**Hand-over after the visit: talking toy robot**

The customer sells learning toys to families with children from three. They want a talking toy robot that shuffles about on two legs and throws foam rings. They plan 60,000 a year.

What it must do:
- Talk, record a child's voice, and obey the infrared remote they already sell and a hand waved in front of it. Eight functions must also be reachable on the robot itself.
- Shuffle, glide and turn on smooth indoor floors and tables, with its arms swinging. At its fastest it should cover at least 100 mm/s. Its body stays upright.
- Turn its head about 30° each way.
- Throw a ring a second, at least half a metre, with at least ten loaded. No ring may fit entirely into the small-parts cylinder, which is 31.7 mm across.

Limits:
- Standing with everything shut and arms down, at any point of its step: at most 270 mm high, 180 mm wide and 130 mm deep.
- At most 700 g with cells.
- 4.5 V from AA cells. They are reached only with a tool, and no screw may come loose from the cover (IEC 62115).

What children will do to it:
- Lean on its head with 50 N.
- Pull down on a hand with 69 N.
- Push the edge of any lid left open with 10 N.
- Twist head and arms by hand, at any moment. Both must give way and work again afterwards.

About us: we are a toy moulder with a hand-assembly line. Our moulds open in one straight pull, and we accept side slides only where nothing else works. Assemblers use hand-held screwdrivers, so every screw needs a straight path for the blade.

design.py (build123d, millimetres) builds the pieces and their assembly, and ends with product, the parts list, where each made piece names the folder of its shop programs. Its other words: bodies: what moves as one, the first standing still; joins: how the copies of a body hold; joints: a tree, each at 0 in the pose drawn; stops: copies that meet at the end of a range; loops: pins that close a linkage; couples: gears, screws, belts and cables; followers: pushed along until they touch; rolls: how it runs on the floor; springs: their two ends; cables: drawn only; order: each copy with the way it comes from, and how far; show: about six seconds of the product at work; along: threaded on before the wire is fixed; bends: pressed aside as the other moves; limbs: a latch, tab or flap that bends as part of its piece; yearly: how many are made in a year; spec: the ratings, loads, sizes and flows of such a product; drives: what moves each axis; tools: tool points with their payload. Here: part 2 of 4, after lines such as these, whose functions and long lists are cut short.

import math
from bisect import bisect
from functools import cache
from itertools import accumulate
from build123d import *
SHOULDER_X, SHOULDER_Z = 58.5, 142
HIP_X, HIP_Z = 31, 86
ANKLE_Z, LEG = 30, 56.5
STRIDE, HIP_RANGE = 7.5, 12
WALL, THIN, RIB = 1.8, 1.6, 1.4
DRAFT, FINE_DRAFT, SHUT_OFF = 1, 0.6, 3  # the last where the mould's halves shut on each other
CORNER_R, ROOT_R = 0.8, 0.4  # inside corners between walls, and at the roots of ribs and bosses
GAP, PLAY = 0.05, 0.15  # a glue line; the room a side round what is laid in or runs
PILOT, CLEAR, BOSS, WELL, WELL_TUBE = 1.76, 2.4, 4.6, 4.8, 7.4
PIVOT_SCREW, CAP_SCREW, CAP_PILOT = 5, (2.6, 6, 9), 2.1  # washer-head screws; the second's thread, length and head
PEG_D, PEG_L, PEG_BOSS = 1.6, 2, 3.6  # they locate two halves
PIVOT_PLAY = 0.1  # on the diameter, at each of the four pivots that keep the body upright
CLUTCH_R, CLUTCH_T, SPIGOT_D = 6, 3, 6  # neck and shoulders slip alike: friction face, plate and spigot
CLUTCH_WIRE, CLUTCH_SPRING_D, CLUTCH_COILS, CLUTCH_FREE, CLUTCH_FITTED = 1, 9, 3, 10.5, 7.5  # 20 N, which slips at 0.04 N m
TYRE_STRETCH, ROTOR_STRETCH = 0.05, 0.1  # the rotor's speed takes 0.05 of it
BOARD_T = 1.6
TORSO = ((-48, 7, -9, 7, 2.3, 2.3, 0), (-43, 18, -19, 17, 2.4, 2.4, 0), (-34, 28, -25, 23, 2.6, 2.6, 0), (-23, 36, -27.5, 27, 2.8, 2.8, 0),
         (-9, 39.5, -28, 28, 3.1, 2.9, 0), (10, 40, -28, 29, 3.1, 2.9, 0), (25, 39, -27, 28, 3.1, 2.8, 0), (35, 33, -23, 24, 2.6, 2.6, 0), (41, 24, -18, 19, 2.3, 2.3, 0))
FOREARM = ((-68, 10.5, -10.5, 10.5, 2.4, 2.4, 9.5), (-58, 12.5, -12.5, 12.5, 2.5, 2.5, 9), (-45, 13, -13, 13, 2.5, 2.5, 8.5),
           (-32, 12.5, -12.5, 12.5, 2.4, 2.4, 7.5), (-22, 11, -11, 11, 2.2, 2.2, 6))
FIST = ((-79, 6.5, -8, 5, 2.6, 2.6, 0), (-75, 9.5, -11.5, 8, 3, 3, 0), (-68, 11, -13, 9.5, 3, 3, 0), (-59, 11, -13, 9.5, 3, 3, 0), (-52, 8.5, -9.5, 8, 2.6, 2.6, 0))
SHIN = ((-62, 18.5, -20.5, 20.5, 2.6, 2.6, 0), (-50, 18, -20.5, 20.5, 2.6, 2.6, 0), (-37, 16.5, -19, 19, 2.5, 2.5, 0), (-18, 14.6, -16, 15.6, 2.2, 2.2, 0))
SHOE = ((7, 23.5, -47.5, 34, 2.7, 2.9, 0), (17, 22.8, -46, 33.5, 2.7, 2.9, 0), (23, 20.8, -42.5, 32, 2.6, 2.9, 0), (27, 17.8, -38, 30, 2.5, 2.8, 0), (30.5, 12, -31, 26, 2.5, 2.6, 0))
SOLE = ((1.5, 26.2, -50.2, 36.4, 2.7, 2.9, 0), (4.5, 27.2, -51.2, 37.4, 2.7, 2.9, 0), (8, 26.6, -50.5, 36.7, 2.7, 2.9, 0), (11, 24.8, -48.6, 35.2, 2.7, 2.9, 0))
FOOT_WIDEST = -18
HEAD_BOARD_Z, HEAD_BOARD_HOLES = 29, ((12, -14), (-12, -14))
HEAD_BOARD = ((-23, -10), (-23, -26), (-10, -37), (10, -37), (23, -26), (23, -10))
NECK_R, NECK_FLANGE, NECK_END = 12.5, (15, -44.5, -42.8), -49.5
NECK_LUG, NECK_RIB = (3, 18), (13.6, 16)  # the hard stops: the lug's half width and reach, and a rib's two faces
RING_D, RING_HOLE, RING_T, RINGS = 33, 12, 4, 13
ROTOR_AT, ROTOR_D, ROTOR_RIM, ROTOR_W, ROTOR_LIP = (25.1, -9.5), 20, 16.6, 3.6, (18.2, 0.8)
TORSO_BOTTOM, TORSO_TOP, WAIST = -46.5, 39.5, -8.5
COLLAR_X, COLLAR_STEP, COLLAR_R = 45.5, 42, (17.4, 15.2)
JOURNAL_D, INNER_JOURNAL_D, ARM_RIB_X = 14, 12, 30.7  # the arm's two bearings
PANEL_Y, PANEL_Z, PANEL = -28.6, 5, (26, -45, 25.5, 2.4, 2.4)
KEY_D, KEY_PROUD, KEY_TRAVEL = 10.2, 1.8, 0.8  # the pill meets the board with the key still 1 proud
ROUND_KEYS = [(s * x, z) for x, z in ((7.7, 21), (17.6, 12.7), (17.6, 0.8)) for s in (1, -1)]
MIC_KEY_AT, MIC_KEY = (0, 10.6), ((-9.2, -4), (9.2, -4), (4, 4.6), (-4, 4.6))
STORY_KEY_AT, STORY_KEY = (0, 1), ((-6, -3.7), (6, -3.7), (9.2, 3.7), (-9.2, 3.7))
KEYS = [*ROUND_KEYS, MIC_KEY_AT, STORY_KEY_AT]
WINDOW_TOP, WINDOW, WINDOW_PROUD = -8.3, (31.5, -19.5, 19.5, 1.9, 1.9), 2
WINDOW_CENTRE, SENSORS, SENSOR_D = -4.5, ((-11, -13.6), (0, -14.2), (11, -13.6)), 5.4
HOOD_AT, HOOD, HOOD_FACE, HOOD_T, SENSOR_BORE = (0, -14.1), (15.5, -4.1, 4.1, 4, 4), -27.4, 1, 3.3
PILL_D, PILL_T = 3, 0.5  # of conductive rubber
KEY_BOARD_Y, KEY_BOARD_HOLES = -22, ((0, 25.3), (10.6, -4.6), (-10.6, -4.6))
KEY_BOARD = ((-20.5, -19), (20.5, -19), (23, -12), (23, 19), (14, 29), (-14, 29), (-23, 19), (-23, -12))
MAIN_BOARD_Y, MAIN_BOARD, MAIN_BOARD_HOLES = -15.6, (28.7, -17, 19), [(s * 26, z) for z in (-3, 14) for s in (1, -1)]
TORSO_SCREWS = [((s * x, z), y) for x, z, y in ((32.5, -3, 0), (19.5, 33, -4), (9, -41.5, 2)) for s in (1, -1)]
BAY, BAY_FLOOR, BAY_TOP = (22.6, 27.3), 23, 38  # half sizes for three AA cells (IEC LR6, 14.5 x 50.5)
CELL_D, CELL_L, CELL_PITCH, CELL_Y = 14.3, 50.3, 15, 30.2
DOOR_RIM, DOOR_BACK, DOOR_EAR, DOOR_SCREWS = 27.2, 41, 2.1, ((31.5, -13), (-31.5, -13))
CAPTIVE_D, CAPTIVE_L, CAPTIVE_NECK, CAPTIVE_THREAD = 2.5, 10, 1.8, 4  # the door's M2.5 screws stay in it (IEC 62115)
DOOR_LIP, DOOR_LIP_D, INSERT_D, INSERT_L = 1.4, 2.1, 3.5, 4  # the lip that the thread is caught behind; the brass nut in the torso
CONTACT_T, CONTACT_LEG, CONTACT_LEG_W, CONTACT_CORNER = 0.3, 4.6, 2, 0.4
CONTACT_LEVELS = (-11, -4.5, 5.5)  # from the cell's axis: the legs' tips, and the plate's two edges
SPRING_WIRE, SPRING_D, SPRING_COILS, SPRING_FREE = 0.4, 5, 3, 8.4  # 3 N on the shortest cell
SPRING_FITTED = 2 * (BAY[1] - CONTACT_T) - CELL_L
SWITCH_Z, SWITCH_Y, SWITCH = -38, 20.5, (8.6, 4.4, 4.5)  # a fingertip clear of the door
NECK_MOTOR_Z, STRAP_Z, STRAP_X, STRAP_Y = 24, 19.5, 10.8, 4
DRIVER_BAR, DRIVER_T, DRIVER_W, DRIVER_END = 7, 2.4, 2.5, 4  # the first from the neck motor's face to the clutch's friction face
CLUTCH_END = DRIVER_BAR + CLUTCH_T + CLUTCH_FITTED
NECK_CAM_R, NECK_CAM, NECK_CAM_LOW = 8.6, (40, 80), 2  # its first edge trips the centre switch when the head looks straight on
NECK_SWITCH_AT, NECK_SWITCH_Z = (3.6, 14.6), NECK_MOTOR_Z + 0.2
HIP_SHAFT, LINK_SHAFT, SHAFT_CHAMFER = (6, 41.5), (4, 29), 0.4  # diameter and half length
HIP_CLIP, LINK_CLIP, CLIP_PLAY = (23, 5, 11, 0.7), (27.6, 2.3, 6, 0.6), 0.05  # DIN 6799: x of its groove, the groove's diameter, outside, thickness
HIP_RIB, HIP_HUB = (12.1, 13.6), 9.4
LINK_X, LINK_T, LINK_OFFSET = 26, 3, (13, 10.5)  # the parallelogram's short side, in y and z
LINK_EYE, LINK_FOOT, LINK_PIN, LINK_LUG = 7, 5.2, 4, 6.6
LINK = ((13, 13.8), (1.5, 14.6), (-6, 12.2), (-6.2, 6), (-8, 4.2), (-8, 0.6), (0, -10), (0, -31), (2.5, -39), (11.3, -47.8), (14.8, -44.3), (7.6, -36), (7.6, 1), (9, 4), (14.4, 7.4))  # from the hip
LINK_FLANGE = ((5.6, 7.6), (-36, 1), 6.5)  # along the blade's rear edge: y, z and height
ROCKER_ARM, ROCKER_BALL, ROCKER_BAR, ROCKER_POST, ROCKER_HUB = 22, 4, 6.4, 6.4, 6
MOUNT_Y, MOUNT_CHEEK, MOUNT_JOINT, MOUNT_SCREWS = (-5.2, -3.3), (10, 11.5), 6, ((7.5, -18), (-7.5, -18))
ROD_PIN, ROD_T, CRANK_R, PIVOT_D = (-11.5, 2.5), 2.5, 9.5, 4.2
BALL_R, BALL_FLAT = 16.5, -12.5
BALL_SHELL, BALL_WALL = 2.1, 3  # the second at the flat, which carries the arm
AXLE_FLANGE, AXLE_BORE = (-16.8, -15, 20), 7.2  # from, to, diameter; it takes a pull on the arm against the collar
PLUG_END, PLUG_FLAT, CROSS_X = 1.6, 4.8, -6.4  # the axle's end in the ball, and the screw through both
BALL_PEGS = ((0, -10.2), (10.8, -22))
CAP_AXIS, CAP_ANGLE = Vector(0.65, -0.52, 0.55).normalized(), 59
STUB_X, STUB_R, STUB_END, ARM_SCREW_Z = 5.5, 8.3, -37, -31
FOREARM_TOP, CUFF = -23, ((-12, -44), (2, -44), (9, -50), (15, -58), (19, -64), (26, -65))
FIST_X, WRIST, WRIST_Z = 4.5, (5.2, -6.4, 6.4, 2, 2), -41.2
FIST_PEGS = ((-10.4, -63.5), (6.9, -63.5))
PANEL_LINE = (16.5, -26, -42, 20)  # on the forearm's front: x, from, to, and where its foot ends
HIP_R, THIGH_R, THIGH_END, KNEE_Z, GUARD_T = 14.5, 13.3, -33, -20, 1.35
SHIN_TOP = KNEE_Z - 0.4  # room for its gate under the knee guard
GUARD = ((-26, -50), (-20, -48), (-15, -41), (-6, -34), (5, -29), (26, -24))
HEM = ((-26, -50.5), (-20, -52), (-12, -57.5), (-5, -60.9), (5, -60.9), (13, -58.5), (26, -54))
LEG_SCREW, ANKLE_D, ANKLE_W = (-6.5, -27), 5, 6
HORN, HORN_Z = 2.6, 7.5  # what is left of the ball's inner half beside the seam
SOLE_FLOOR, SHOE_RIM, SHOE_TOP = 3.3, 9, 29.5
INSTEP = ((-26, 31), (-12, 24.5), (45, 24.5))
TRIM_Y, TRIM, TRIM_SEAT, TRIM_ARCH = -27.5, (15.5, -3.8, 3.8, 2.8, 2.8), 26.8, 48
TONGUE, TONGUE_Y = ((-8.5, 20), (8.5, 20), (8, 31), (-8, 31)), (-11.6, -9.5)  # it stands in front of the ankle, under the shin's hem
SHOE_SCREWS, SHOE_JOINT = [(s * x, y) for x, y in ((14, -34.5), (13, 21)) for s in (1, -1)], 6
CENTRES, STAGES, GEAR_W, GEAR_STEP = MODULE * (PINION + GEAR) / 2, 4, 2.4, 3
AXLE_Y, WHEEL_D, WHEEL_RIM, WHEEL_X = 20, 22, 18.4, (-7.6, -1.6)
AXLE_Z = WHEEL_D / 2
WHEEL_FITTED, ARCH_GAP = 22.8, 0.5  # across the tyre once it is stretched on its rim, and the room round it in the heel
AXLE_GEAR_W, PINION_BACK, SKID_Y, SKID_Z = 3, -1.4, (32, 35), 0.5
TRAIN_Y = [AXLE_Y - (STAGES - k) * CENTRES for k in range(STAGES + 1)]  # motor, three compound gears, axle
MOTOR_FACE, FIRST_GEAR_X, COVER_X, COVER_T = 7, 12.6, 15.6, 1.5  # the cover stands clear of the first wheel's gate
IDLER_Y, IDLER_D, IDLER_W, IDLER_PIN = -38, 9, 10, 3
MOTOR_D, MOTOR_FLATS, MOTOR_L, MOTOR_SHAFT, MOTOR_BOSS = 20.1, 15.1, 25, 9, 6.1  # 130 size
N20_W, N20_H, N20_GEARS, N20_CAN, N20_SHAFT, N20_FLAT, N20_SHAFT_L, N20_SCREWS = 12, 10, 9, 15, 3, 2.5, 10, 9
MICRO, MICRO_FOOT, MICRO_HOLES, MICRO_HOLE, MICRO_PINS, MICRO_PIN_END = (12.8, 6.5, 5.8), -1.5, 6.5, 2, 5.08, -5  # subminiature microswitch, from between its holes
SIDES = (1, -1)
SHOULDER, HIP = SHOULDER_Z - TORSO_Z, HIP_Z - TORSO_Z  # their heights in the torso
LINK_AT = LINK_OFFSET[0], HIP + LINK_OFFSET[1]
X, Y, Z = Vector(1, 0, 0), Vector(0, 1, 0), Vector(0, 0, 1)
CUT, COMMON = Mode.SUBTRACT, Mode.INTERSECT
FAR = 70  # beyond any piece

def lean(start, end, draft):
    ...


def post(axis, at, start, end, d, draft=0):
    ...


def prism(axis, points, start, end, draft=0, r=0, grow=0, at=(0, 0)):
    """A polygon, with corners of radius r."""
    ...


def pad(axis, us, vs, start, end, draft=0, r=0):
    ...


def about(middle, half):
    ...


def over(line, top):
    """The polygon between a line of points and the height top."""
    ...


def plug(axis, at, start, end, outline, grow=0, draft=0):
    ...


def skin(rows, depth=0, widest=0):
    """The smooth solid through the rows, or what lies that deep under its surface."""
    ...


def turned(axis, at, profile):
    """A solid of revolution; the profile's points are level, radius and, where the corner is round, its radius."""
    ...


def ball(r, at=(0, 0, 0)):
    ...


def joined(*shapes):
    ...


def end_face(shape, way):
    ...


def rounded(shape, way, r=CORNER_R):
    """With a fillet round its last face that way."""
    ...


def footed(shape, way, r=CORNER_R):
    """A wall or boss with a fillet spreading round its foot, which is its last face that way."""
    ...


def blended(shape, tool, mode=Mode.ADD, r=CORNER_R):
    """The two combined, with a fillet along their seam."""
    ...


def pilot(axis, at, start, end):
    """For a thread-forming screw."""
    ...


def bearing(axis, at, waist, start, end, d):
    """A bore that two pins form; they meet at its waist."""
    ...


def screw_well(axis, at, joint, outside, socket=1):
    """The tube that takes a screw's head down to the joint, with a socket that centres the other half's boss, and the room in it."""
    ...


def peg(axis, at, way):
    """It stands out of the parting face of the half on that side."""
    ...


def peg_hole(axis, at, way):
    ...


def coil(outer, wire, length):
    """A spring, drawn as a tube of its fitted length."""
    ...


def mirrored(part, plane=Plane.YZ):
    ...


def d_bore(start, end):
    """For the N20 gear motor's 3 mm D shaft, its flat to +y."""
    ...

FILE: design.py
def tyre(inside, outside, width, stretch):
    with BuildPart() as band:
        with BuildSketch():
            Circle(outside / 2)
            Circle(inside / 2 * (1 - stretch), mode=CUT)
        extrude(amount=width)
        fillet([e for e in band.edges().filter_by(GeomType.CIRCLE) if e.radius > outside / 2 - 0.1], 0.6)
    return band.part


def make_rotor_tyre():
    return tyre(ROTOR_RIM, ROTOR_D, ROTOR_W, ROTOR_STRETCH)


def make_foam_ring():
    with BuildPart() as ring:
        with BuildSketch():
            Circle(RING_D / 2)
            Circle(RING_HOLE / 2, mode=CUT)
        extrude(amount=RING_T)
    return ring.part


# ================= Torso
def collar(side, inset=0):
    big, small = [r - inset for r in COLLAR_R]
    rounds = (1.2, 1) if not inset else (0.4, 0.4)
    profile = [(24 + 4 * inset, 0), (24 + 4 * inset, big - 2.4), (35, big), (COLLAR_STEP - inset, big, rounds[0]), (COLLAR_STEP - inset, small), (COLLAR_X + 1, small - 0.4), (COLLAR_X + 1, 0)]
    return turned("x", (0, SHOULDER), [(side * p[0], *p[1:]) for p in profile])


def hip_socket(side):
    return joined(ball(HIP_R + 0.6, (side * HIP_X, 0, HIP)), post("z", (side * HIP_X, 0), HIP - 2, HIP - 14, 2 * THIGH_R + 1.4, -5))


def torso_openings():
    """For the neck, the arms' journals and the hips."""
    arms = [post("x", (0, SHOULDER), s * (x - 3), s * (x + 2), d + 2 * PLAY) for s in SIDES for x, d in ((ARM_RIB_X, INNER_JOURNAL_D), (COLLAR_X, JOURNAL_D))]
    return [post("z", (0, 0), TORSO_TOP - 5, TORSO_TOP + 2, 2 * (NECK_R + PLAY)), *arms, *map(hip_socket, SIDES)]


def torso_shell(way, body, hollow):
    with BuildPart() as shell:
        add([body, *map(collar, SIDES)])
        add(pad("y", about(0, COLLAR_X), (TORSO_BOTTOM, TORSO_TOP), 0, way * FAR, FINE_DRAFT), mode=COMMON)
        room = joined(hollow, *[collar(s, WALL) for s in SIDES]) & pad("y", about(0, COLLAR_X - WALL), (TORSO_BOTTOM + WALL, TORSO_TOP - WALL), -way, way * FAR, FINE_DRAFT)
        add(room.fillet(CORNER_R, [edge for s in SIDES for edge in end_face(room, s * X).edges().filter_by(GeomType.LINE, reverse=True)]), mode=CUT)
        for s in SIDES:
            add(pad("x", about(0, 30), about(WAIST, 0.35), s * 28, s * 45) - skin(TORSO, 0.3), mode=CUT)  # waist seam
            add(pad("y", about(s * ARM_RIB_X, RIB / 2), (SHOULDER - 11, TORSO_TOP), 0, way * 30, -FINE_DRAFT) & skin(TORSO, WALL / 2))  # inner bearing of the arm
            fillet(shell.edges(Select.NEW), ROOT_R)
    return shell.part


def shaft_seat(at, shaft):
    return post("x", at, -20, 20, shaft[0] + 0.06)


def shaft_slot(at, shaft):
    """A seat that is open to the front."""
    return shaft_seat(at, shaft) + pad("y", about(0, 20), about(at[1], shaft[0] / 2 + 0.03), at[0], -6, -DRAFT)


def window_outline(grow):
    return plug("y", (0, WINDOW_CENTRE), -8, -35, WINDOW, grow + 0.3, DRAFT) & pad("y", about(0, 40), (-40, WINDOW_TOP + min(grow, 0.9) + 0.3), -7, -36, DRAFT)


def key_outline(points, at, start, end, grow, draft):
    return prism("y", points, start, end, draft, 2.4 + grow, grow, at)


def key_openings():
    ends = PANEL_Y + WALL + 0.5, PANEL_Y - 1
    return [post("y", at, *ends, KEY_D + 0.4) for at in ROUND_KEYS] + [key_outline(*key, *ends, 0.2, 0) for key in ((MIC_KEY, MIC_KEY_AT), (STORY_KEY, STORY_KEY_AT))]


def rocker_angle(hip):
    return math.degrees(math.atan(ROCKER_ARM * math.sin(math.radians(hip)) / LINK_X))


def chest_panel(depth):
    """The flat panel that the keys stand in, or what lies that deep under its surface."""
    face = PANEL_Y + depth
    return plug("y", (0, PANEL_Z), face, -19, PANEL, -0.7 * depth, 3.3 * depth - 14) & pad("y", about(0, 40), (WINDOW_TOP + 0.2 + 0.9 * depth, 40), face - 1, -18, -DRAFT)


def make_torso_front():
    seat = PANEL_Y + WALL
    with BuildPart() as shell:
        add(torso_shell(-1, skin(TORSO) + chest_panel(0), skin(TORSO, WALL) + rounded(chest_panel(WALL), -Y)))
        add(torso_openings(), mode=CUT)
        # Bosses for the boards and the rear shell
        screws = [(at, MAIN_BOARD_Y, 7) for at in MAIN_BOARD_HOLES] + [(at, joint, 16 if at[1] < HIP else 15) for at, joint in TORSO_SCREWS]
        add([footed(post("y", at, KEY_BOARD_Y, seat, BOSS - 0.2, -DRAFT), -Y, ROOT_R) for at in KEY_BOARD_HOLES])
        inside = skin(TORSO, WALL / 2) + chest_panel(WALL / 2)
        add(Compound([post("y", at, MAIN_BOARD_Y, -35, BOSS, -FINE_DRAFT) for at in MAIN_BOARD_HOLES]) & inside)
        add(Compound([post("y", at, joint, -35, BOSS, -FINE_DRAFT) for at, joint in TORSO_SCREWS]) & inside)
        fillet(shell.edges(Select.NEW), ROOT_R)
        add(Compound([pad("y", about(x, 1.3), (TORSO_BOTTOM + 1, z), -GAP, -35, -FINE_DRAFT) for (x, z), _ in TORSO_SCREWS if z < HIP]) & skin(TORSO, WALL / 3))  # webs
        add([pilot("y", at, KEY_BOARD_Y, PANEL_Y + 1.1) for at in KEY_BOARD_HOLES] + [pilot("y", at, tip, tip - deep) for at, tip, deep in screws], mode=CUT)
        for s in SIDES:  # they back the hip shaft in its slots
            add(pad("y", sorted(s * x for x in HIP_RIB), about(HIP, 4), -HIP_SHAFT[0] / 2 - GAP, -30, -FINE_DRAFT) & skin(TORSO, WALL / 2))
            fillet(shell.edges(Select.NEW), ROOT_R)
        add(window_outline(0), mode=CUT)
        add(key_openings(), mode=CUT)
    return shell.part


def bay_pocket(grow=0, r=0):
    return pad("y", about(0, BAY[0] + grow), about(0, BAY[1] + grow), BAY_FLOOR - grow, BAY_TOP + 5, -FINE_DRAFT, r)


def contact_slots():
    """Where the contacts' legs go through the bay's floor: top wall, then bottom wall."""
    legs = (-CELL_PITCH - CONTACT_LEG, -CELL_PITCH + CONTACT_LEG, -CONTACT_LEG, CELL_PITCH + CONTACT_LEG)
    return [(s * x, s * (BAY[1] - 0.6)) for s in SIDES for x in legs]


def switch_block(grow, start, end, draft):
    return pad("y", about(0, SWITCH[0] / 2 + grow), about(SWITCH_Z, SWITCH[1] / 2 + grow), start, end, draft)


def make_torso_rear():
    link_y, link_z = LINK_AT
    under = BAY_FLOOR - WALL
    hump = pad("y", about(0, BAY[0] + 1.7), about(0, BAY[1] + 1.8), BAY_TOP, 15, -DRAFT, 1.8)
    walls = pad("y", about(0, BAY[0] + 1.2), about(0, BAY[1] + 1.3), 4, 35, -DRAFT, 1.8)
    hollow = skin(TORSO, WALL) & (blended(skin(TORSO, WALL - 0.1), walls, CUT) + pad("y", about(0, FAR), about(0, FAR), -FAR, under))
    with BuildPart() as shell:
        add(torso_shell(1, blended(skin(TORSO), hump), hollow))
        add(torso_openings(), mode=CUT)
        for s in SIDES:  # slots for both shafts, and the neck's hard stops
            rib = pad("y", sorted(s * x for x in HIP_RIB), (HIP - 7, link_z + 7), 0.4 - HIP_SHAFT[0] / 2, BAY_FLOOR - 0.5, -FINE_DRAFT)
            rib -= [pad("y", about(0, 20), (link_z - 3, 0), link_y - 3, -6, -DRAFT), shaft_slot((0, HIP), HIP_SHAFT), shaft_slot(LINK_AT, LINK_SHAFT)]
            add(rib & skin(TORSO, WALL / 2))
            fillet(shell.edges(Select.NEW), ROOT_R)
            add(pad("y", sorted(s * x for x in NECK_RIB), (TORSO_TOP - 4.2, TORSO_TOP - 1), 11, 30, -FINE_DRAFT) & skin(TORSO, WALL / 2))
        for at, joint in TORSO_SCREWS:
            add(screw_well("y", at, joint, 45)[0] & skin(TORSO, WALL / 2))
        for s in SIDES:  # webs that tie the wells to the wall
            add(pad("y", about(s * 37, 2), about(TORSO_SCREWS[0][0][1], 2), 0, 25, -FINE_DRAFT) & skin(TORSO, WALL / 3))
            add(pad("y", about(s * TORSO_SCREWS[2][0][0], 2), about(TORSO_TOP - 2.5, 1.5), 0, 25, -FINE_DRAFT) & skin(TORSO, WALL / 3))
        for z in (NECK_MOTOR_Z - 0.5, NECK_MOTOR_Z - N20_GEARS + 0.5):  # the neck motor's bed
            add(footed(pad("y", about(0, N20_W / 2), about(z, 0.6), N20_H / 2, under, -FINE_DRAFT), Y, ROOT_R))
        (left, right), foot = about(NECK_SWITCH_AT[0], MICRO[0] / 2 + PLAY), NECK_SWITCH_AT[1] - MICRO_FOOT
        for xs, z in (((-N20_W / 2, left), NECK_MOTOR_Z + 0.7), (about(0, N20_W / 2), NECK_MOTOR_Z - N20_GEARS - N20_CAN - 0.7)):  # ribs at its two ends
            add(footed(pad("y", xs, about(z, 0.6), 3.5, under, -0.5), Y, ROOT_R))
        # The centre switch lies on the upper bed, between the end rib and a cheek, against a step
        add(pad("y", (0, right + 0.5), about(NECK_MOTOR_Z - 0.5, 0.6), foot - MICRO[1], under + 0.5, -FINE_DRAFT))
        add(pad("y", (right, right + RIB), (STRAP_Z + 1.5, NECK_SWITCH_Z + 3.5), foot - MICRO[1] + 1.5, under + 0.5, -FINE_DRAFT))
        add(pad("y", (left - 0.5, right + 0.5), (NECK_MOTOR_Z - 0.5, NECK_SWITCH_Z + 1.2), foot + GAP, under + 0.5, -FINE_DRAFT))
        for at, tip in [((s * STRAP_X, STRAP_Z), STRAP_Y + GAP) for s in SIDES] + [(at, MOUNT_JOINT) for at in MOUNT_SCREWS]:  # for the motor's strap and the rocker's mount
            add(footed(post("y", at, tip, under, BOSS, -FINE_DRAFT), Y, ROOT_R))
            add(pilot("y", at, tip, tip + 12), mode=CUT)
        for at in DOOR_SCREWS:
            add(post("y", at, DOOR_RIM, 15, 2 * INSERT_D, -DRAFT) - skin(TORSO, WALL / 2))
            add([post("y", at, DOOR_RIM, DOOR_RIM - INSERT_L, INSERT_D), post("y", at, DOOR_RIM, DOOR_RIM - INSERT_L - 1.2, CAPTIVE_D + 0.3)], mode=CUT)
        add([switch_block(1.3, SWITCH_Y - SWITCH[2], SWITCH_Y + 0.3, -DRAFT), switch_block(1.1, SWITCH_Y, SWITCH_Y + THIN, DRAFT)])
        add(switch_block(GAP, SWITCH_Y, 12, -FINE_DRAFT), mode=CUT)
        add(pad("y", about(0, 2.5), about(SWITCH_Z, 1.2), SWITCH_Y, 30), mode=CUT)
        for at, joint in TORSO_SCREWS:
            add(screw_well("y", at, joint, 45)[1], mode=CUT)
        add(rounded(bay_pocket(r=CORNER_R + 0.1), -Y), mode=CUT)
        for x in about(0, CELL_PITCH / 2):  # dividers between the cells
            add(footed(pad("y", about(x, 0.55), about(0, 18), BAY_FLOOR, BAY_FLOOR + 3), -Y, ROOT_R))
        add([pad("y", about(x, 1.2), about(z, 0.6), under - 0.5, BAY_FLOOR + CORNER_R + 0.1) for x, z in contact_slots()], mode=CUT)
    return shell.part


DOOR_SEAT = DOOR_RIM + CAPTIVE_L - CAPTIVE_THREAD  # under the screws' heads


def captive_room(at, grow=0):
    """An undone screw's thread draws back into this."""
    return post("y", at, DOOR_RIM - grow, DOOR_SEAT - DOOR_LIP + grow, CAPTIVE_D + 0.5 + 2 * grow, DRAFT)


def make_battery_door():
    inner = (BAY[0] + 2.05, BAY[1] + 2.15)
    with BuildPart() as door:
        add(pad("y", about(0, inner[0] + THIN), about(0, inner[1] + THIN), DOOR_RIM, DOOR_BACK, DRAFT, 3.6))
        fillet(door.faces().sort_by(Axis.Y)[-1].edges(), 2.5)
        for x, z in DOOR_SCREWS:
            add(pad("y", about(x - math.copysign(1.9, x), 5.4), about(z, 3.5), DOOR_RIM, DOOR_RIM + DOOR_EAR, r=2.5))
            add(post("y", (x, z), DOOR_RIM, DOOR_SEAT, 6.2, DRAFT))
            add([captive_room((x, z)), post("y", (x, z), DOOR_RIM, DOOR_SEAT, DOOR_LIP_D)], mode=CUT)
        room = pad("y", about(0, inner[0]), about(0, inner[1]), DOOR_RIM, DOOR_BACK - THIN, DRAFT, 2)
        add(room.fillet(0.9, room.faces().sort_by(Axis.Y)[-1].edges()), mode=CUT)
        for x in (-CELL_PITCH, 0, CELL_PITCH):  # ribs that keep the cells down
            add(pad("y", about(x, 0.55), about(0, 18), DOOR_BACK - THIN, CELL_Y + 7.5))
    return door.part


def contact_outline(cells):
    """A plate for the ends of one cell or two, on two legs."""
    (tip, low, high), outer = CONTACT_LEVELS, (cells - 1) * CELL_PITCH / 2 + CONTACT_LEG + CONTACT_LEG_W / 2
    half = [(outer - CONTACT_LEG_W, low), (outer - CONTACT_LEG_W, tip), (outer, tip), (outer, high)]
    return half + [(-x, y) for x, y in half[::-1]]


def contact(cells):
    """It lies on the bay's end wall.."""
    with BuildPart() as plate:
        with BuildSketch() as blank:
            add(Face(Wire.make_polygon(contact_outline(cells))))
            fillet(blank.vertices(), CONTACT_CORNER)
        extrude(amount=CONTACT_T)
    return plate.part


def make_cell_spring():
    """At a cell's minus end.."""
    return coil(SPRING_D, SPRING_WIRE, SPRING_FITTED)


def make_cell_contact():
    return contact(1)


def make_cell_bridge():
    return contact(2)


def make_gesture_window():
    with BuildPart() as window:
        add(skin(TORSO, -WINDOW_PROUD) & window_outline(-GAP))
        add(skin(TORSO, WALL + GAP) & window_outline(1.2) & pad("y", about(0, 40), (WINDOW_CENTRE + WINDOW[1] + 1.5, 0), -5, -40, DRAFT))  # flange
        add(skin(TORSO, WALL + 1.15), mode=CUT)
        add(skin(TORSO, -0.4) & window_outline(-1.4), mode=CUT)
        for at in SENSORS:
            add(post("y", at, -24, -35, SENSOR_D), mode=CUT)
    return window.part


def hood_room(grow=0):
    return plug("y", HOOD_AT, KEY_BOARD_Y + grow, HOOD_FACE + HOOD_T - grow, HOOD, grow - HOOD_T, DRAFT)


def make_sensor_hood():
    """Shut in between window and board. Its walls keep the emitters' light from the receiver, and its three eyes stand in the window."""
    with BuildPart() as hood:
        add(plug("y", HOOD_AT, KEY_BOARD_Y, HOOD_FACE, HOOD, 0, DRAFT))
        add(hood_room(), mode=CUT)
        for x in about(0, SENSORS[2][0] / 2):
            add(pad("y", about(x, HOOD_T / 2), about(HOOD_AT[1], HOOD[2] - 0.6), KEY_BOARD_Y, HOOD_FACE + 0.5, -FINE_DRAFT))
        for at in SENSORS:
            add(post("y", at, HOOD_FACE, HOOD_FACE - 2, SENSOR_D - 0.2))
            add(post("y", at, HOOD_FACE + HOOD_T, -35, SENSOR_BORE), mode=CUT)
    return hood.part


def key_cap(body, flange, room):
    """From its seat behind the chest."""
    with BuildPart() as key:
        add(body)
        fillet(key.faces().sort_by(Axis.Y)[0].edges(), 1.3)
        add(flange)
        add(room.fillet(0.5, room.faces().sort_by(Axis.Y)[0].edges()), mode=CUT)
        add(post("y", (0, 0), 1, -KEY_PROUD - 1, 2.6, -DRAFT))
    return key.part


def make_round_key():
    top = -WALL - KEY_PROUD
    return key_cap(post("y", (0, 0), 0, top, KEY_D, DRAFT), post("y", (0, 0), 0, 1, KEY_D + 1.3), post("y", (0, 0), 1, top + 1.4, KEY_D - 2.6, DRAFT))


def shaped_key(points):
    top = -WALL - KEY_PROUD
    return key_cap(key_outline(points, (0, 0), 0, top, 0, DRAFT), key_outline(points, (0, 0), 0, 1, 0.6, 0), key_outline(points, (0, 0), 1, top + 1.4, -1.2, DRAFT))


def make_record_key():
    return shaped_key(MIC_KEY)


def make_story_key():
    return shaped_key(STORY_KEY)


def make_key_mat():
    """From the key board's face.."""
    high = KEY_BOARD_Y - (PANEL_Y + WALL + 1)
    with BuildPart() as mat:
        add(prism("y", [(-14, -8.2), (14, -8.2), (22.4, -3), (22.4, 17), (12, 28.6), (-12, 28.6), (-22.4, 17), (-22.4, -3)], 0, -1, r=2))
        for at in KEYS:
            add(turned("y", at, [(-0.5, 0), (-0.5, 4.2), (-1, 4.2), (-2.7, 2.4), (-high, 2.3), (-high, 0)]))
            post_end = -KEY_TRAVEL - PILL_T  # the post inside carries the pill
            add(turned("y", at, [(0, 0), (0, 3.5), (-0.9, 3.4), (-2.1, 2.05), (-2.1, PILL_D / 2 + 0.05), (post_end, PILL_D / 2), (post_end, 0)]), mode=CUT)
        for at in KEY_BOARD_HOLES:
            add(post("y", at, 0, -1, BOSS - 0.1), mode=CUT)
    return mat.part


def make_key_pill():
    with BuildPart() as pill:
        add(post("z", (0, 0), 0, PILL_T, PILL_D))
    return pill.part


def circuit_board(outline, holes):
    with BuildPart() as board:
        with BuildSketch():
            add(Face(Wire.make_polygon(outline)))
            with Locations(*holes):
                Circle(CLEAR / 2, mode=CUT)
        extrude(amount=BOARD_T)
    return board.part


def main_board_outline():
    half, low, high = MAIN_BOARD
    return (-half, low), (half, low), (half, high), (-half, high)


def make_main_board():
    return circuit_board(main_board_outline(), MAIN_BOARD_HOLES)


def make_key_board():
    return circuit_board(KEY_BOARD, KEY_BOARD_HOLES)


def make_head_board():
    return circuit_board(HEAD_BOARD, HEAD_BOARD_HOLES)


def strap_channel():
    return pad("y", about(0, N20_W / 2 + 0.1), about(0, 8), -N20_H / 2, STRAP_Y + 1, -SHUT_OFF)


def make_motor_strap():
    """Clamps the neck motor's gearbox on its bed.."""
    front, half, zs = -N20_H / 2, N20_W / 2 + 0.1, about(0, N20_GEARS / 2 + 0.3)
    with BuildPart() as strap:
        add(pad("y", about(0, half + 1.7), zs, STRAP_Y - THIN, front - THIN, DRAFT))
        add(pad("y", about(0, STRAP_X + 3), zs, STRAP_Y - THIN, STRAP_Y, r=2))
        add(strap_channel(), mode=CUT)
        for s in SIDES:
            add(post("y", (s * STRAP_X, 0), 0, STRAP_Y, CLEAR), mode=CUT)
    return strap.part


def clutch_spigot(face, way):
    """The profile from a friction face's rim to the pilot at the spigot's end. The face is relieved, so that it grips near its rim."""
    r, end = SPIGOT_D / 2, face + way * (CLUTCH_T + CLUTCH_FITTED)
    return [(face, CLUTCH_R - 0.05), (face, CLUTCH_R - 1.4), (face - way * 0.3, CLUTCH_R - 1.6), (face - way * 0.3, r + 0.04), (end - way * 0.4, r - 0.08), (end, r - 0.45), (end, 0)]


def make_clutch_spring():
    return coil(CLUTCH_SPRING_D, CLUTCH_WIRE, CLUTCH_FITTED)


def make_neck_hub():
    """From the neck motor's face. A coil spring presses the driver on its flange.."""
    r, face = SPIGOT_D / 2, DRIVER_BAR
    with BuildPart() as hub:
        add(turned("z", (0, 0), [(1.2, 0), (1.2, r + 0.1), (face - 2, r + 0.2), (face - 2, CLUTCH_R), *clutch_spigot(face, 1)]))
        add(d_bore(0, N20_SHAFT_L + 0.2), mode=CUT)
        add(post("z", (0, 0), N20_SHAFT_L, CLUTCH_END, CAP_PILOT), mode=CUT)
    return hub.part


def make_neck_driver():
    """From the neck motor's face."""
    top, inside = DRIVER_BAR + DRIVER_T, CLUTCH_R + 0.6
    with BuildPart() as driver:
        with BuildSketch(Plane.XY.offset(DRIVER_BAR)):
            RectangleRounded(2 * NECK_R - 0.4, DRIVER_W, 0.5)
            Circle(inside + 0.3)
        extrude(amount=DRIVER_T)
        for s in SIDES:  # its ends stand higher, to bear on more of the neck
            add(pad("z", sorted((s * (NECK_R - 0.2), s * (NECK_R - 4))), about(0, DRIVER_W / 2), top, DRIVER_BAR + DRIVER_END, FINE_DRAFT, 0.5))
        add(post("z", (0, 0), top, DRIVER_BAR + CLUTCH_T, CLUTCH_SPRING_D + 0.8))
        wedge = [(0, 0), *[(20 * math.cos(math.radians(a)), 20 * math.sin(math.radians(a))) for a in NECK_CAM]]
        add(post("z", (0, 0), DRIVER_BAR, top, 2 * NECK_CAM_R + 0.1) & prism("z", wedge, DRIVER_BAR, top))
        skirt = post("z", (0, 0), DRIVER_BAR, NECK_CAM_LOW, 2 * NECK_CAM_R + 0.06, FINE_DRAFT) - post("z", (0, 0), DRIVER_BAR, NECK_CAM_LOW, 2 * inside, -FINE_DRAFT)
        add(skirt & prism("z", wedge, DRIVER_BAR, NECK_CAM_LOW, FINE_DRAFT))
        add(post("z", (0, 0), DRIVER_BAR, CLUTCH_END, SPIGOT_D + 0.2), mode=CUT)
    return driver.part


# ================= Walking linkage
def grooved_shaft(shaft, clip):
    (d, end), (x, groove, _, t) = shaft, clip
    r, wall = d / 2, x + t + CLIP_PLAY
    half = [(r, x), (groove / 2, x), (groove / 2, wall), (r, wall), (r, end - SHAFT_CHAMFER), (r - SHAFT_CHAMFER, end), (0, end)]
    with BuildPart() as part:
        with BuildSketch(Plane.XZ):
            with BuildLine():
                Polyline(half + [(r, -z) for r, z in half[::-1]], close=True)
            make_face()
        revolve(axis=Axis.Z)
    return part.part


def make_hip_shaft():
    """It runs through both balls, and carries each on its two halves."""
    return grooved_shaft(HIP_SHAFT, HIP_CLIP)


def make_link_shaft():
    return grooved_shaft(LINK_SHAFT, LINK_CLIP)

@cache
def make_left_link():
    """The parallelogram's second long side; its arm works the rocker and the arm rod. The ends of its window meet the hip shaft and stop the stride."""
    t, hip, pin = LINK_T / 2, (-LINK_OFFSET[0], -LINK_OFFSET[1]), LINK_PIN / 2
    radius, (ys, zs, high), tip = math.hypot(*hip), LINK_FLANGE, HIP_X - LINK_X + 3
    swing = HIP_RANGE - math.degrees(PLAY / radius)
    with BuildPart() as link:
        with BuildSketch(Plane.YZ) as blade:
            add(Face(Wire.make_polygon([(y + hip[0], z + hip[1]) for y, z in LINK[::-1]])))
            for at, d in (((0, 0), LINK_EYE), ((0, -LEG), LINK_FOOT), (ROD_PIN, 6)):
                with Locations(at):
                    Circle(d / 2)
            with BuildLine(mode=Mode.PRIVATE) as track:
                CenterArc((0, 0), radius, math.degrees(math.atan2(hip[1], hip[0])) - swing, 2 * swing)
            SlotArc(track.edge(), HIP_SHAFT[0] + 2 * PLAY, mode=CUT)
        extrude(blade.sketch, amount=t, both=True)
        add(pad("x", [y + hip[0] for y in ys], [z + hip[1] for z in zs], t, t + high, FINE_DRAFT))
        add(post("x", (0, 0), -t, HIP_RIB[1] + 0.3 - LINK_X, LINK_EYE, FINE_DRAFT))
        add(bearing("x", (0, 0), 0, -20, 20, LINK_SHAFT[0] + PIVOT_PLAY), mode=CUT)
        add(post("y", (0, 0), 4 - ROCKER_ARM, -ROCKER_ARM, LINK_T - 0.1, 1.5))
        add(ball(ROCKER_BALL / 2, (0, -ROCKER_ARM, 0)))
        add(post("x", ROD_PIN, -t, -t - ROD_T - 2 * PLAY, PIVOT_D))
        add(bearing("x", ROD_PIN, 0, -10, 10, PILOT - 0.1), mode=CUT)
        add(turned("x", (0, -LEG), [(t, 0), (t, pin + 0.03), (tip - 0.4, pin - 0.03), (tip, pin - 0.45), (tip, 0)]))  # pin in the foot
    return link.part


def make_right_link():
    return mirrored(make_left_link())


def make_rocker():
    t, fork = LINK_T / 2, ROCKER_BALL / 2 + PIVOT_PLAY / 2
    half = [(3, ROCKER_BAR / 2 + 1), (HIP_RIB[0], ROCKER_BAR / 2), (LINK_X - 6, ROCKER_BAR / 2), (LINK_X - 3, fork + 1.8), (LINK_X + 1.5, fork + 1.3), (LINK_X + 1.5, fork), (LINK_X - 2.5, fork)]
    end = half + [(x, -z) for x, z in half[::-1]]
    with BuildPart() as rocker:
        add(prism("y", end + [(-x, -z) for x, z in end], -t, t))
        add(post("y", (0, 0), -ROCKER_HUB / 2, ROCKER_HUB / 2, ROCKER_POST + 3.2))
        add(bearing("y", (0, 0), 0, -10, 10, ROCKER_POST + PIVOT_PLAY / 2), mode=CUT)
    return rocker.part


POST_TIP = LINK_OFFSET[0] - ROCKER_ARM - ROCKER_HUB / 2 - 0.3


def make_rocker_mount():
    """Screwed into the rear shell, it holds both shafts in their slots and carries the rocker."""
    (front, back), (link_y, link_z), (x, z), r = MOUNT_Y, LINK_AT, MOUNT_SCREWS[0], ROCKER_POST / 2
    low, half = HIP - 4.4, MOUNT_CHEEK[1] + 0.2
    with BuildPart() as mount:
        add(prism("y", [(-half, low), (half, low), (half, z), (-half, z)], front, back))
        for s in SIDES:
            cheek = pad("y", sorted(s * x for x in MOUNT_CHEEK), (low + 0.3, link_z + 3.6), link_y, back, -FINE_DRAFT)
            add(cheek - pad("y", about(0, 20), (low - 2, link_z - 3.6), 0, 20, -DRAFT))
        add([shaft_seat((0, HIP), HIP_SHAFT), shaft_seat(LINK_AT, LINK_SHAFT)], mode=CUT)
        for at in MOUNT_SCREWS:
            tube, room = screw_well("y", at, MOUNT_JOINT, front)
            add(tube)
            add(room, mode=CUT)
        add(turned("y", (0, link_z), [(front, 0), (front, r), (POST_TIP + 0.5, r - 0.07), (POST_TIP, r - 0.55), (POST_TIP, 0)]))
        add(bearing("y", (0, link_z), front, POST_TIP, back, CAP_PILOT - 0.1), mode=CUT)
    return mount.part


ROD = math.dist((LINK_OFFSET[0] + ROD_PIN[0], HIP + LINK_OFFSET[1] + ROD_PIN[1]), (CRANK_R, SHOULDER))


def make_arm_rod():
    with BuildPart() as rod:
        with BuildSketch(Plane.YZ):
            with Locations((0, ROD / 2)):
                Rectangle(3.6, ROD)
            with Locations((0, 0), (0, ROD)):
                Circle(3.6)
                Circle(PIVOT_D / 2 + 0.1, mode=CUT)
        extrude(amount=ROD_T / 2, both=True)
    return rod.part


CRANK_X = about(LINK_X - SHOULDER_X, CLUTCH_T / 2)  # its two faces, from the shoulder's centre


def make_shoulder_crank():
    """A coil spring presses it on the axle's end, where it slips when the arm is forced."""
    inner, outer = CRANK_X
    with BuildPart() as crank:
        with BuildSketch(Plane.YZ.offset(inner)):
            Circle(CLUTCH_R + 0.3)
            with Locations((CRANK_R / 2, 0)):
                SlotCenterToCenter(CRANK_R, 6.4)
            Circle(SPIGOT_D / 2 + 0.1, mode=CUT)
        extrude(amount=CLUTCH_T)
        add(post("x", (CRANK_R, 0), inner, inner - ROD_T - 2 * PLAY, PIVOT_D))
        add(post("x", (CRANK_R, 0), inner - 5, outer + 5, PILOT), mode=CUT)
    return crank.part


def axle_plug(grow=0):
    """The axle's end in the ball; two flats key it."""
    start = BALL_FLAT - 20 * grow
    return post("x", (0, 0), AXLE_FLANGE[1], PLUG_END + 1, JOURNAL_D + 2 * grow, FINE_DRAFT) & pad("x", about(0, PLUG_FLAT + grow), about(0, 10), start, PLUG_END + 1, FINE_DRAFT)


def make_shoulder_axle():
    """From the shoulder's centre. It runs in the collar and in the rib behind it."""
    (low, high, flange), r, step = AXLE_FLANGE, JOURNAL_D / 2, ARM_RIB_X + RIB / 2 + 0.3 - SHOULDER_X
    with BuildPart() as axle:
        add(turned("x", (0, 0), [(PLUG_END, 0), (PLUG_END, r - 0.8), (PLUG_END - 0.6, r - lean(high, PLUG_END - 0.6, FINE_DRAFT)), (high, r), (high, flange / 2), (low, flange / 2), (low, r),
                                 (step, r - lean(low, step, FINE_DRAFT)), (step, INNER_JOURNAL_D / 2), *clutch_spigot(CRANK_X[1], -1)]))
        for s in SIDES:
            add(pad("x", sorted((s * PLUG_FLAT, s * 10)), about(0, 10), BALL_FLAT, PLUG_END, -FINE_DRAFT), mode=CUT)
        add(post("x", (0, 0), PLUG_END, CRANK_X[1] + 2.2, AXLE_BORE, FINE_DRAFT), mode=CUT)
        add(post("x", (0, 0), CRANK_X[0] - CLUTCH_FITTED, CRANK_X[1] + 3, CAP_PILOT + 0.05, FINE_DRAFT), mode=CUT)
        add(post("y", (CROSS_X, 0), -r, r, CLEAR), mode=CUT)
    return axle.part


# ================= Arm. The left one is drawn; way is -1 for a front half and 1 for a rear one.
def cap_opening():
    cone = turned("z", (0, 0), [(0, 0), (20, 20 * math.tan(math.radians(CAP_ANGLE))), (20, 0)])
    return Plane(origin=(0, 0, 0), z_dir=CAP_AXIS).location * cone


def shoulder_body(inset):
    r = STUB_R - inset
    stub = turned("z", (STUB_X, 0), [(-3, 0), (-3, r + 2.1), (-18, r), (STUB_END - 1, r), (STUB_END - 1, 0)])
    return joined(ball(BALL_R - inset), stub)


def shoulder_half(way):
    with BuildPart() as half:
        add(shoulder_body(0))
        add(pad("y", (BALL_FLAT, 30), (STUB_END, 30), 0, way * 30, FINE_DRAFT), mode=COMMON)
        add(shoulder_body(BALL_SHELL) & pad("y", (BALL_FLAT + BALL_WALL, 30), (-50, 30), -way, way * 30, FINE_DRAFT), mode=CUT)
        add(cap_opening(), mode=CUT)
        add(turned("z", (STUB_X, 0), [(-18.4, STUB_R + 0.5), (-19, STUB_R - 0.3), (-19.6, STUB_R + 0.5)]), mode=CUT)
        add(post("y", (STUB_X, ARM_SCREW_Z), 0, way * 20, (BOSS if way < 0 else WELL_TUBE) + 0.45), mode=CUT)  # for the forearm's screw
        inside, at, flat = shoulder_body(BALL_SHELL / 2), (CROSS_X, 0), way * (PLUG_FLAT + GAP)
        add(pad("y", about(0, THIN / 2), (-12.5, 10 if way > 0 else -2), 0, way * 20, -FINE_DRAFT) & inside)  # the axle's second seat; in front it ends under the cap
        for place in BALL_PEGS:
            add(post("y", place, 0, way * 20, PEG_BOSS, -FINE_DRAFT) & inside)
            add(peg("y", place, way) if way > 0 else peg_hole("y", place, way), mode=Mode.ADD if way > 0 else CUT)
        if way > 0:
            tube, room = screw_well("y", at, flat, 20, socket=0)
            add(tube & inside)
            add(room, mode=CUT)
        else:
            add([post("y", at, flat, -20, BOSS, -FINE_DRAFT) & inside, pad("y", (BALL_FLAT + 1, CROSS_X), about(0, 1), flat, -20, -FINE_DRAFT) & inside])
            add(pilot("y", at, flat, -12.5), mode=CUT)
        add(axle_plug(GAP), mode=CUT)
    return half.part


@cache
def make_left_shoulder_front():
    return shoulder_half(-1)


@cache
def make_left_shoulder_rear():
    return shoulder_half(1)


def make_right_shoulder_front():
    return mirrored(make_left_shoulder_front())


def make_right_shoulder_rear():
    return mirrored(make_left_shoulder_rear())


def make_shoulder_cap():
    with BuildPart() as cap:
        with BuildSketch(Plane.XZ):
            with BuildLine():
                outer, inner = [CenterArc((0, 0), r, 90, 0.2 - CAP_ANGLE) for r in (BALL_R + 0.2, BALL_R - 1.7)]
                Line(outer @ 0, inner @ 0)
                Line(outer @ 1, inner @ 1)
            make_face()
        revolve(axis=Axis.Z)
    return cap.part


def forearm_openings():
    return [post("z", (STUB_X, 0), FOREARM_TOP + 1, FOREARM_TOP - 4, 2 * (STUB_R + 0.1)), plug("z", (FIST_X, 0), WRIST_Z + 1, WRIST_Z - 4, WRIST, 0.1)]


def forearm_half(way):
    at = (STUB_X, ARM_SCREW_Z)
    with BuildPart() as half:
        add(skin(FOREARM))
        add(prism("y", over(CUFF, FOREARM_TOP), 0, way * 20, DRAFT), mode=COMMON)
        add(skin(FOREARM, THIN) & pad("y", about(0, 30), (-66.5, FOREARM_TOP - THIN), -way, way * 20, DRAFT), mode=CUT)
        add(pad("y", about(0, 30), (WRIST_Z - 1.5, WRIST_Z - 0.25), 0, way * 20, -FINE_DRAFT) & skin(FOREARM, THIN / 2))  # carries the fist
        add(forearm_openings(), mode=CUT)
        if way < 0:
            x, top, low, end = PANEL_LINE
            add(joined(pad("y", about(x, 0.3), (low, top), -1, -20), pad("y", (x - 0.3, end), about(low, 0.3), -1, -20)) - skin(FOREARM, 0.3), mode=CUT)
            add(post("y", at, 0, -20, BOSS, -FINE_DRAFT) & skin(FOREARM, THIN / 2))
            add(pilot("y", at, 0, -10.5), mode=CUT)
        else:
            tube, room = screw_well("y", at, 0, 20)
            add(tube & skin(FOREARM, THIN / 2))
            add(room, mode=CUT)
    return half.part


@cache
def make_left_forearm_front():
    return forearm_half(-1)


@cache
def make_left_forearm_rear():
    return forearm_half(1)


def make_right_forearm_front():
    return mirrored(make_left_forearm_front())


def make_right_forearm_rear():
    return mirrored(make_left_forearm_rear())


def fist_body(inset):
    low, high = FIST[0][0] + 0.5 + inset, FIST[-1][0] - 0.5 - inset
    hand = skin(FIST, inset) & pad("x", about(0, 20), (low, high), -1, 15, DRAFT)
    return joined(hand, plug("z", (0, 0), high - 2, WRIST_Z + 1 + 3 * inset, WRIST, -inset))


def fist_half(pegs):
    """The two halves serve both hands."""
    with BuildPart() as half:
        add(fist_body(0))
        for z in (WRIST_Z, WRIST_Z - 3.45):  # flanges over and under the forearm's shelf
            add(plug("z", (0, 0), z - 1, z + 3, WRIST, 1.3) & pad("x", about(0, 20), (z, z + 1.7), -1, 15, FINE_DRAFT))
        add(pad("x", about(0, 20), (-90, 0), 0, 15), mode=COMMON)
        add(fist_body(THIN), mode=CUT)
        for y in (-7, -2, 3):  # fingers
            add(pad("x", about(y, 0.4), (-77.3, -64), 2, 15, -DRAFT) - skin(FIST, 0.5), mode=CUT)
        for at in FIST_PEGS:
            add(post("x", at, 0, 15, PEG_BOSS, -FINE_DRAFT) & skin(FIST, THIN / 2))
            add(peg("x", at, 1) if pegs else peg_hole("x", at, 1), mode=Mode.ADD if pegs else CUT)
    return half.part


def make_fist_left_half():
    return fist_half(False)


def make_fist_right_half():
    return mirrored(fist_half(True))


# ================= Leg. way is 1 for a half on the robot's left, and -1 for one on its right, which has the screws' heads.
THIGH_SCREW = (-7, -13)


def thigh_body(inset):
    return joined(ball(HIP_R - inset), post("z", (0, 0), -2, THIGH_END - 1 - inset, 2 * (THIGH_R - inset)))


def thigh_window(way):
    """Inside the torso the ball is open, for the link, the rod, the rocker and the leads.."""
    edge = [(20, -0.2), (8, 0.5), (HORN + 0.4, 3.8), (HORN, HORN_Z), (-1, HORN_Z + 0.2), (-1, 20), (20, 20)]
    window = prism("y", [(way * x, z) for x, z in edge], -20, 20) + pad("x", (5, 20), (0.5, 20), way * HORN, way * 20, -SHUT_OFF)
    return window - pad("x", about(0, HIP_HUB / 2 + 0.4), (-5, 2), way * 21, way * 8.5, -DRAFT)


def thigh_half(way, inner):
    with BuildPart() as half:
        add(thigh_body(0))
        add(pad("x", about(0, 20), (THIGH_END, 20), 0, way * 20, FINE_DRAFT), mode=COMMON)
        add(thigh_body(THIN), mode=CUT)
        if inner:
            add(thigh_window(way), mode=CUT)
            start, waist, end = way * (HIP_X - HIP_CLIP[0] + 0.1), way * (HIP_R - 2), way * (HIP_X - HIP_RIB[1] - 0.3)
            add([post("x", (0, 0), waist, level, HIP_HUB, FINE_DRAFT) for level in (start, end)])
            bore = bearing("x", (0, 0), waist, 0, way * 20, HIP_SHAFT[0] + PIVOT_PLAY)
        else:  # a blind socket for the shaft's end
            start, end = way * 4, way * (HIP_SHAFT[1] - HIP_X + 0.6)
            add(post("x", (0, 0), start, way * 20, HIP_HUB - 0.1, -FINE_DRAFT) & thigh_body(THIN / 2))
            fillet(half.edges(Select.NEW), CORNER_R)
            bore = post("x", (0, 0), end, start, HIP_SHAFT[0] + PIVOT_PLAY / 2, -FINE_DRAFT)
        add(pad("x", about(0, RIB / 2), (-12, -4), start + way * 0.5, way * 20, -FINE_DRAFT) & thigh_body(THIN / 2))  # rib under the hub
        add(bore, mode=CUT)
        add(post("x", LEG_SCREW, 0, way * 20, (BOSS if way > 0 else WELL_TUBE) + 0.5), mode=CUT)
        if way > 0:
            add(post("x", THIGH_SCREW, 0, 20, BOSS, -FINE_DRAFT) & thigh_body(THIN / 2))
            add(pilot("x", THIGH_SCREW, 0, 8.5), mode=CUT)
        else:
            tube, room = screw_well("x", THIGH_SCREW, 0, -20)
            add(tube & thigh_body(THIN / 2))
            fillet(half.edges(Select.NEW), ROOT_R)
            add(room, mode=CUT)
    return half.part


def make_left_thigh_outer():
    return thigh_half(1, False)


def make_left_thigh_inner():
    return thigh_half(-1, True)


def make_right_thigh_outer():
    return thigh_half(-1, False)


def make_right_thigh_inner():
    return thigh_half(1, True)


def knee_opening(grow=0):
    return post("z", (0, 0), KNEE_Z + 4, KNEE_Z - 4, 2 * (THIGH_R + 0.1 + grow))


def shin_screws():
    return (LEG_SCREW, 0), ((0, -LEG), -ANKLE_W - 0.1)


def shin_half(way):
    with BuildPart() as half:
        add(skin(SHIN))
        add(pad("x", about(0, 30), (-70, SHIN_TOP), 0, way * 25, DRAFT), mode=COMMON)
        add(skin(SHIN, THIN) & pad("x", about(0, 30), (-70, SHIN_TOP - THIN), -way, way * 25, DRAFT), mode=CUT)
        add(prism("x", over(HEM, -70), -way, way * 25, -DRAFT), mode=CUT)
        add(knee_opening(), mode=CUT)
        for at, joint in shin_screws():  # the lower boss is the ankle's pivot
            if way < 0:
                tube, room = screw_well("x", at, joint, -25, socket=0 if joint else 1)
                add(tube & skin(SHIN, THIN / 2))
                add(room, mode=CUT)
            else:
                add(post("x", at, joint, 25, ANKLE_D if joint else BOSS, -FINE_DRAFT) & skin(SHIN, THIN / 2))
                if joint:  # two ribs make its shoulder
                    add(pad("x", about(at[0], WELL_TUBE / 2), about(at[1], 0.5), -joint, 25, -FINE_DRAFT) & skin(SHIN, THIN / 2))
                add(pilot("x", at, joint, 14 if joint else 12), mode=CUT)
    return half.part


def make_shin_left_half():
    return shin_half(1)


def make_shin_right_half():
    return shin_half(-1)


@cache
def make_knee_left_half():
    with BuildPart() as guard:
        add(skin(SHIN, -GUARD_T))
        add(pad("z", about(0, 30), about(0, 30), -60, KNEE_Z + GUARD_T), mode=COMMON)
        fillet(guard.faces().sort_by(Axis.Z)[-1].edges(), 1.5)
        add(prism("x", over(GUARD, KNEE_Z + GUARD_T + 0.02), 0, 25, DRAFT), mode=COMMON)
        add(skin(SHIN, -GAP) & pad("x", about(0, 30), (-61, KNEE_Z + 0.2), -1, 25, DRAFT), mode=CUT)
        add(knee_opening(), mode=CUT)
    return guard.part


def make_knee_right_half():
    with BuildPart() as guard:
        add(mirrored(make_knee_left_half()))
        add(post("x", LEG_SCREW, 0, -25, WELL + 0.3), mode=CUT)  # a driver reaches the shin's screw
    return guard.part


# ================= Foot
PLATE_B, PLATE_A = about(0, 1.2), (MOTOR_FACE, MOTOR_FACE + 1.5)  # the gear frame's two planes
FRAME_TABS = ((PLATE_B, (2, 8)), (PLATE_A, (-26, -20)))
FRAME_STEP = TRAIN_Y[0] + MOTOR_D / 2 + 0.2
DECK = INSTEP[-1][1] - 1.7


def trim_outline(grow, start, end, draft=0):
    return plug("z", (0, TRIM_Y), start, end, TRIM, grow, draft)


def trim_relief():
    """A window low in the rear wall of the trim's pocket, for the trim's gate.."""
    return pad("z", about(0, 1.6), about(TRIM_Y + TRIM[2] + 0.6, 1.2), TRIM_SEAT - THIN - 1, TRIM_SEAT + 1, SHUT_OFF)


def instep(lower):
    return prism("x", over([(y, z - lower) for y, z in INSTEP], 45), -30, 30, r=5)


def shoe_body(depth):
    return (skin(SHOE, depth, FOOT_WIDEST) & pad("z", about(0, 30), about(0, 60), SHOE_RIM - depth, SHOE_TOP - depth)) - instep(depth)


def wheel_arch():
    """A shallow hollow in the heel's wall, open downward.."""
    (outer, inner), r = WHEEL_X, WHEEL_FITTED / 2 + ARCH_GAP
    with BuildPart() as arch:
        with BuildSketch(Plane.XY.offset(AXLE_Z)) as section:
            with Locations(((outer + inner) / 2, AXLE_Y + r)):
                RectangleRounded(inner - outer + 2 * ARCH_GAP, 4, 1.2, align=(Align.CENTER, Align.MAX))
        revolve(section.sketch, Axis((0, AXLE_Y, AXLE_Z), X), 45)
        extrude(section.sketch, amount=SHOE_RIM - 1 - AXLE_Z, taper=-DRAFT)
    return arch.part


def make_shoe():
    mid = shoe_body(0.8)
    room = shoe_body(1.7)
    room = room.fillet(CORNER_R, [edge for edge in room.edges().filter_by(GeomType.LINE, reverse=True) if edge.bounding_box().min.Z > SHOE_RIM])
    room -= trim_outline(1.4, TRIM_SEAT - THIN, SHOE_TOP, -DRAFT)
    with BuildPart() as shoe:
        add(shoe_body(0))
        add(room, mode=CUT)
        add([trim_outline(GAP, TRIM_SEAT - GAP, 35, -DRAFT), trim_relief()], mode=CUT)
        add(pad("z", about(0, 30), about(TRIM_Y + 4.6, 0.3), SHOE_RIM + 2, 26) - skin(SHOE, 0.3, FOOT_WIDEST), mode=CUT)  # toe cap's seam
        add(prism("y", TONGUE, *TONGUE_Y, r=1.5) & pad("z", about(0, 20), TONGUE_Y, DECK + 1, 40, FINE_DRAFT))
        add(pad("z", about(0, ANKLE_W + 0.5), (TONGUE_Y[1], LINK_OFFSET[0] + LINK_LUG / 2 + 0.4), DECK - 1, 40, r=2), mode=CUT)
        add(wheel_arch(), mode=CUT)
        for at in SHOE_SCREWS:
            add(post("z", at, SHOE_JOINT, 35, BOSS, -FINE_DRAFT) - (pad("z", about(0, 30), about(0, 60), SHOE_RIM + 3, 40) - mid))
            fillet(shoe.edges(Select.NEW), ROOT_R)
            add(pilot("z", at, SHOE_JOINT, 21), mode=CUT)
        for x in (-8, sum(PLATE_A) / 2):  # hold the motor and the gear frame down
            add(pad("z", about(x, 0.6), (TRAIN_Y[0] - 4, TRAIN_Y[0] + 4), AXLE_Z + MOTOR_FLATS / 2 + GAP + (x > 0) * 1.2, 35, -FINE_DRAFT) & mid)
        for s in SIDES:  # hold the idler in its slots
            add(pad("z", about(s * (IDLER_W / 2 + 1.3), 0.6), about(IDLER_Y, 2.5), IDLER_D / 2 + IDLER_PIN / 2 + 0.1, 35, -FINE_DRAFT) - (pad("z", about(0, 30), about(0, 60), SHOE_RIM + 3, 40) - mid))
    return shoe.part


def trim_body(depth):
    return trim_outline(-depth, TRIM_SEAT - depth, 35, 8) & post("y", (0, SHOE_TOP + 1.7 - TRIM_ARCH), -40, -15, 2 * (TRIM_ARCH - depth))


def make_shoe_trim():
    with BuildPart() as trim:
        add(trim_body(0))
        add(trim_body(1.2), mode=CUT)
    return trim.part


def sole_wells(grow=0):
    return [post("z", at, SHOE_JOINT - WALL + grow, 0, WELL + 2 * grow, -DRAFT) for at in SHOE_SCREWS]


def sole_room(grow=0):
    _, half, front, rear, n_front, n_rear, _ = SHOE[0]
    return plug("z", (0, FOOT_WIDEST), SOLE_FLOOR - grow, 12, (half, front - FOOT_WIDEST, rear - FOOT_WIDEST, n_front, n_rear), GAP + grow, -DRAFT)


def make_sole():
    with BuildPart() as sole:
        add(skin(SOLE, 0, FOOT_WIDEST))
        add(sole_room(), mode=CUT)
        for at in SHOE_SCREWS:
            add(post("z", at, SHOE_JOINT, SOLE_FLOOR - 0.5, WELL_TUBE, -DRAFT))
            add(post("z", at, 0, SHOE_JOINT, CLEAR), mode=CUT)
        add(sole_wells(), mode=CUT)
        add(pad("z", about(0, 6), SKID_Y, SOLE[0][0] + 0.5, SKID_Z, 3, 1))  # a skid that catches it when it tips back
        for s in SIDES:  # behind the motor, on both sides of its rear boss
            add(pad("z", about(MOTOR_FACE - MOTOR_L - 1, 0.7), about(TRAIN_Y[0] + s * 6.5, 1.5), 8, SOLE_FLOOR - 0.5, -DRAFT))
        for s in SIDES:
            add(pad("z", about(s * (IDLER_W / 2 + 1.3), 1), about(IDLER_Y, 3.6), SOLE_FLOOR - 0.5, IDLER_D / 2 + IDLER_PIN / 2))
        add(joined(post("x", (IDLER_Y, IDLER_D / 2), -8.5, 8.5, IDLER_PIN + 0.2), pad("z", about(0, 8.5), about(IDLER_Y, IDLER_PIN / 2 + 0.1), IDLER_D / 2, 10)), mode=CUT)
        add(pad("z", about(0, IDLER_W / 2 + 0.25), about(IDLER_Y, IDLER_D / 2 + 0.4), 0, 8), mode=CUT)
        add(pad("z", (WHEEL_X[0] - 0.6, WHEEL_X[1] + 0.3), about(AXLE_Y, 9), 0, SOLE_FLOOR + 0.1, r=1), mode=CUT)
        for xs, ys in FRAME_TABS:
            add(pad("z", (xs[0] - GAP, xs[1] + GAP), (ys[0] - GAP, ys[1] + GAP), 0, SOLE_FLOOR + 0.1), mode=CUT)
    return sole.part


def gear_x(stage):
    """The inner face of the large wheel of that stage, 1 to 4."""
    return FIRST_GEAR_X - (stage - 1) * GEAR_STEP
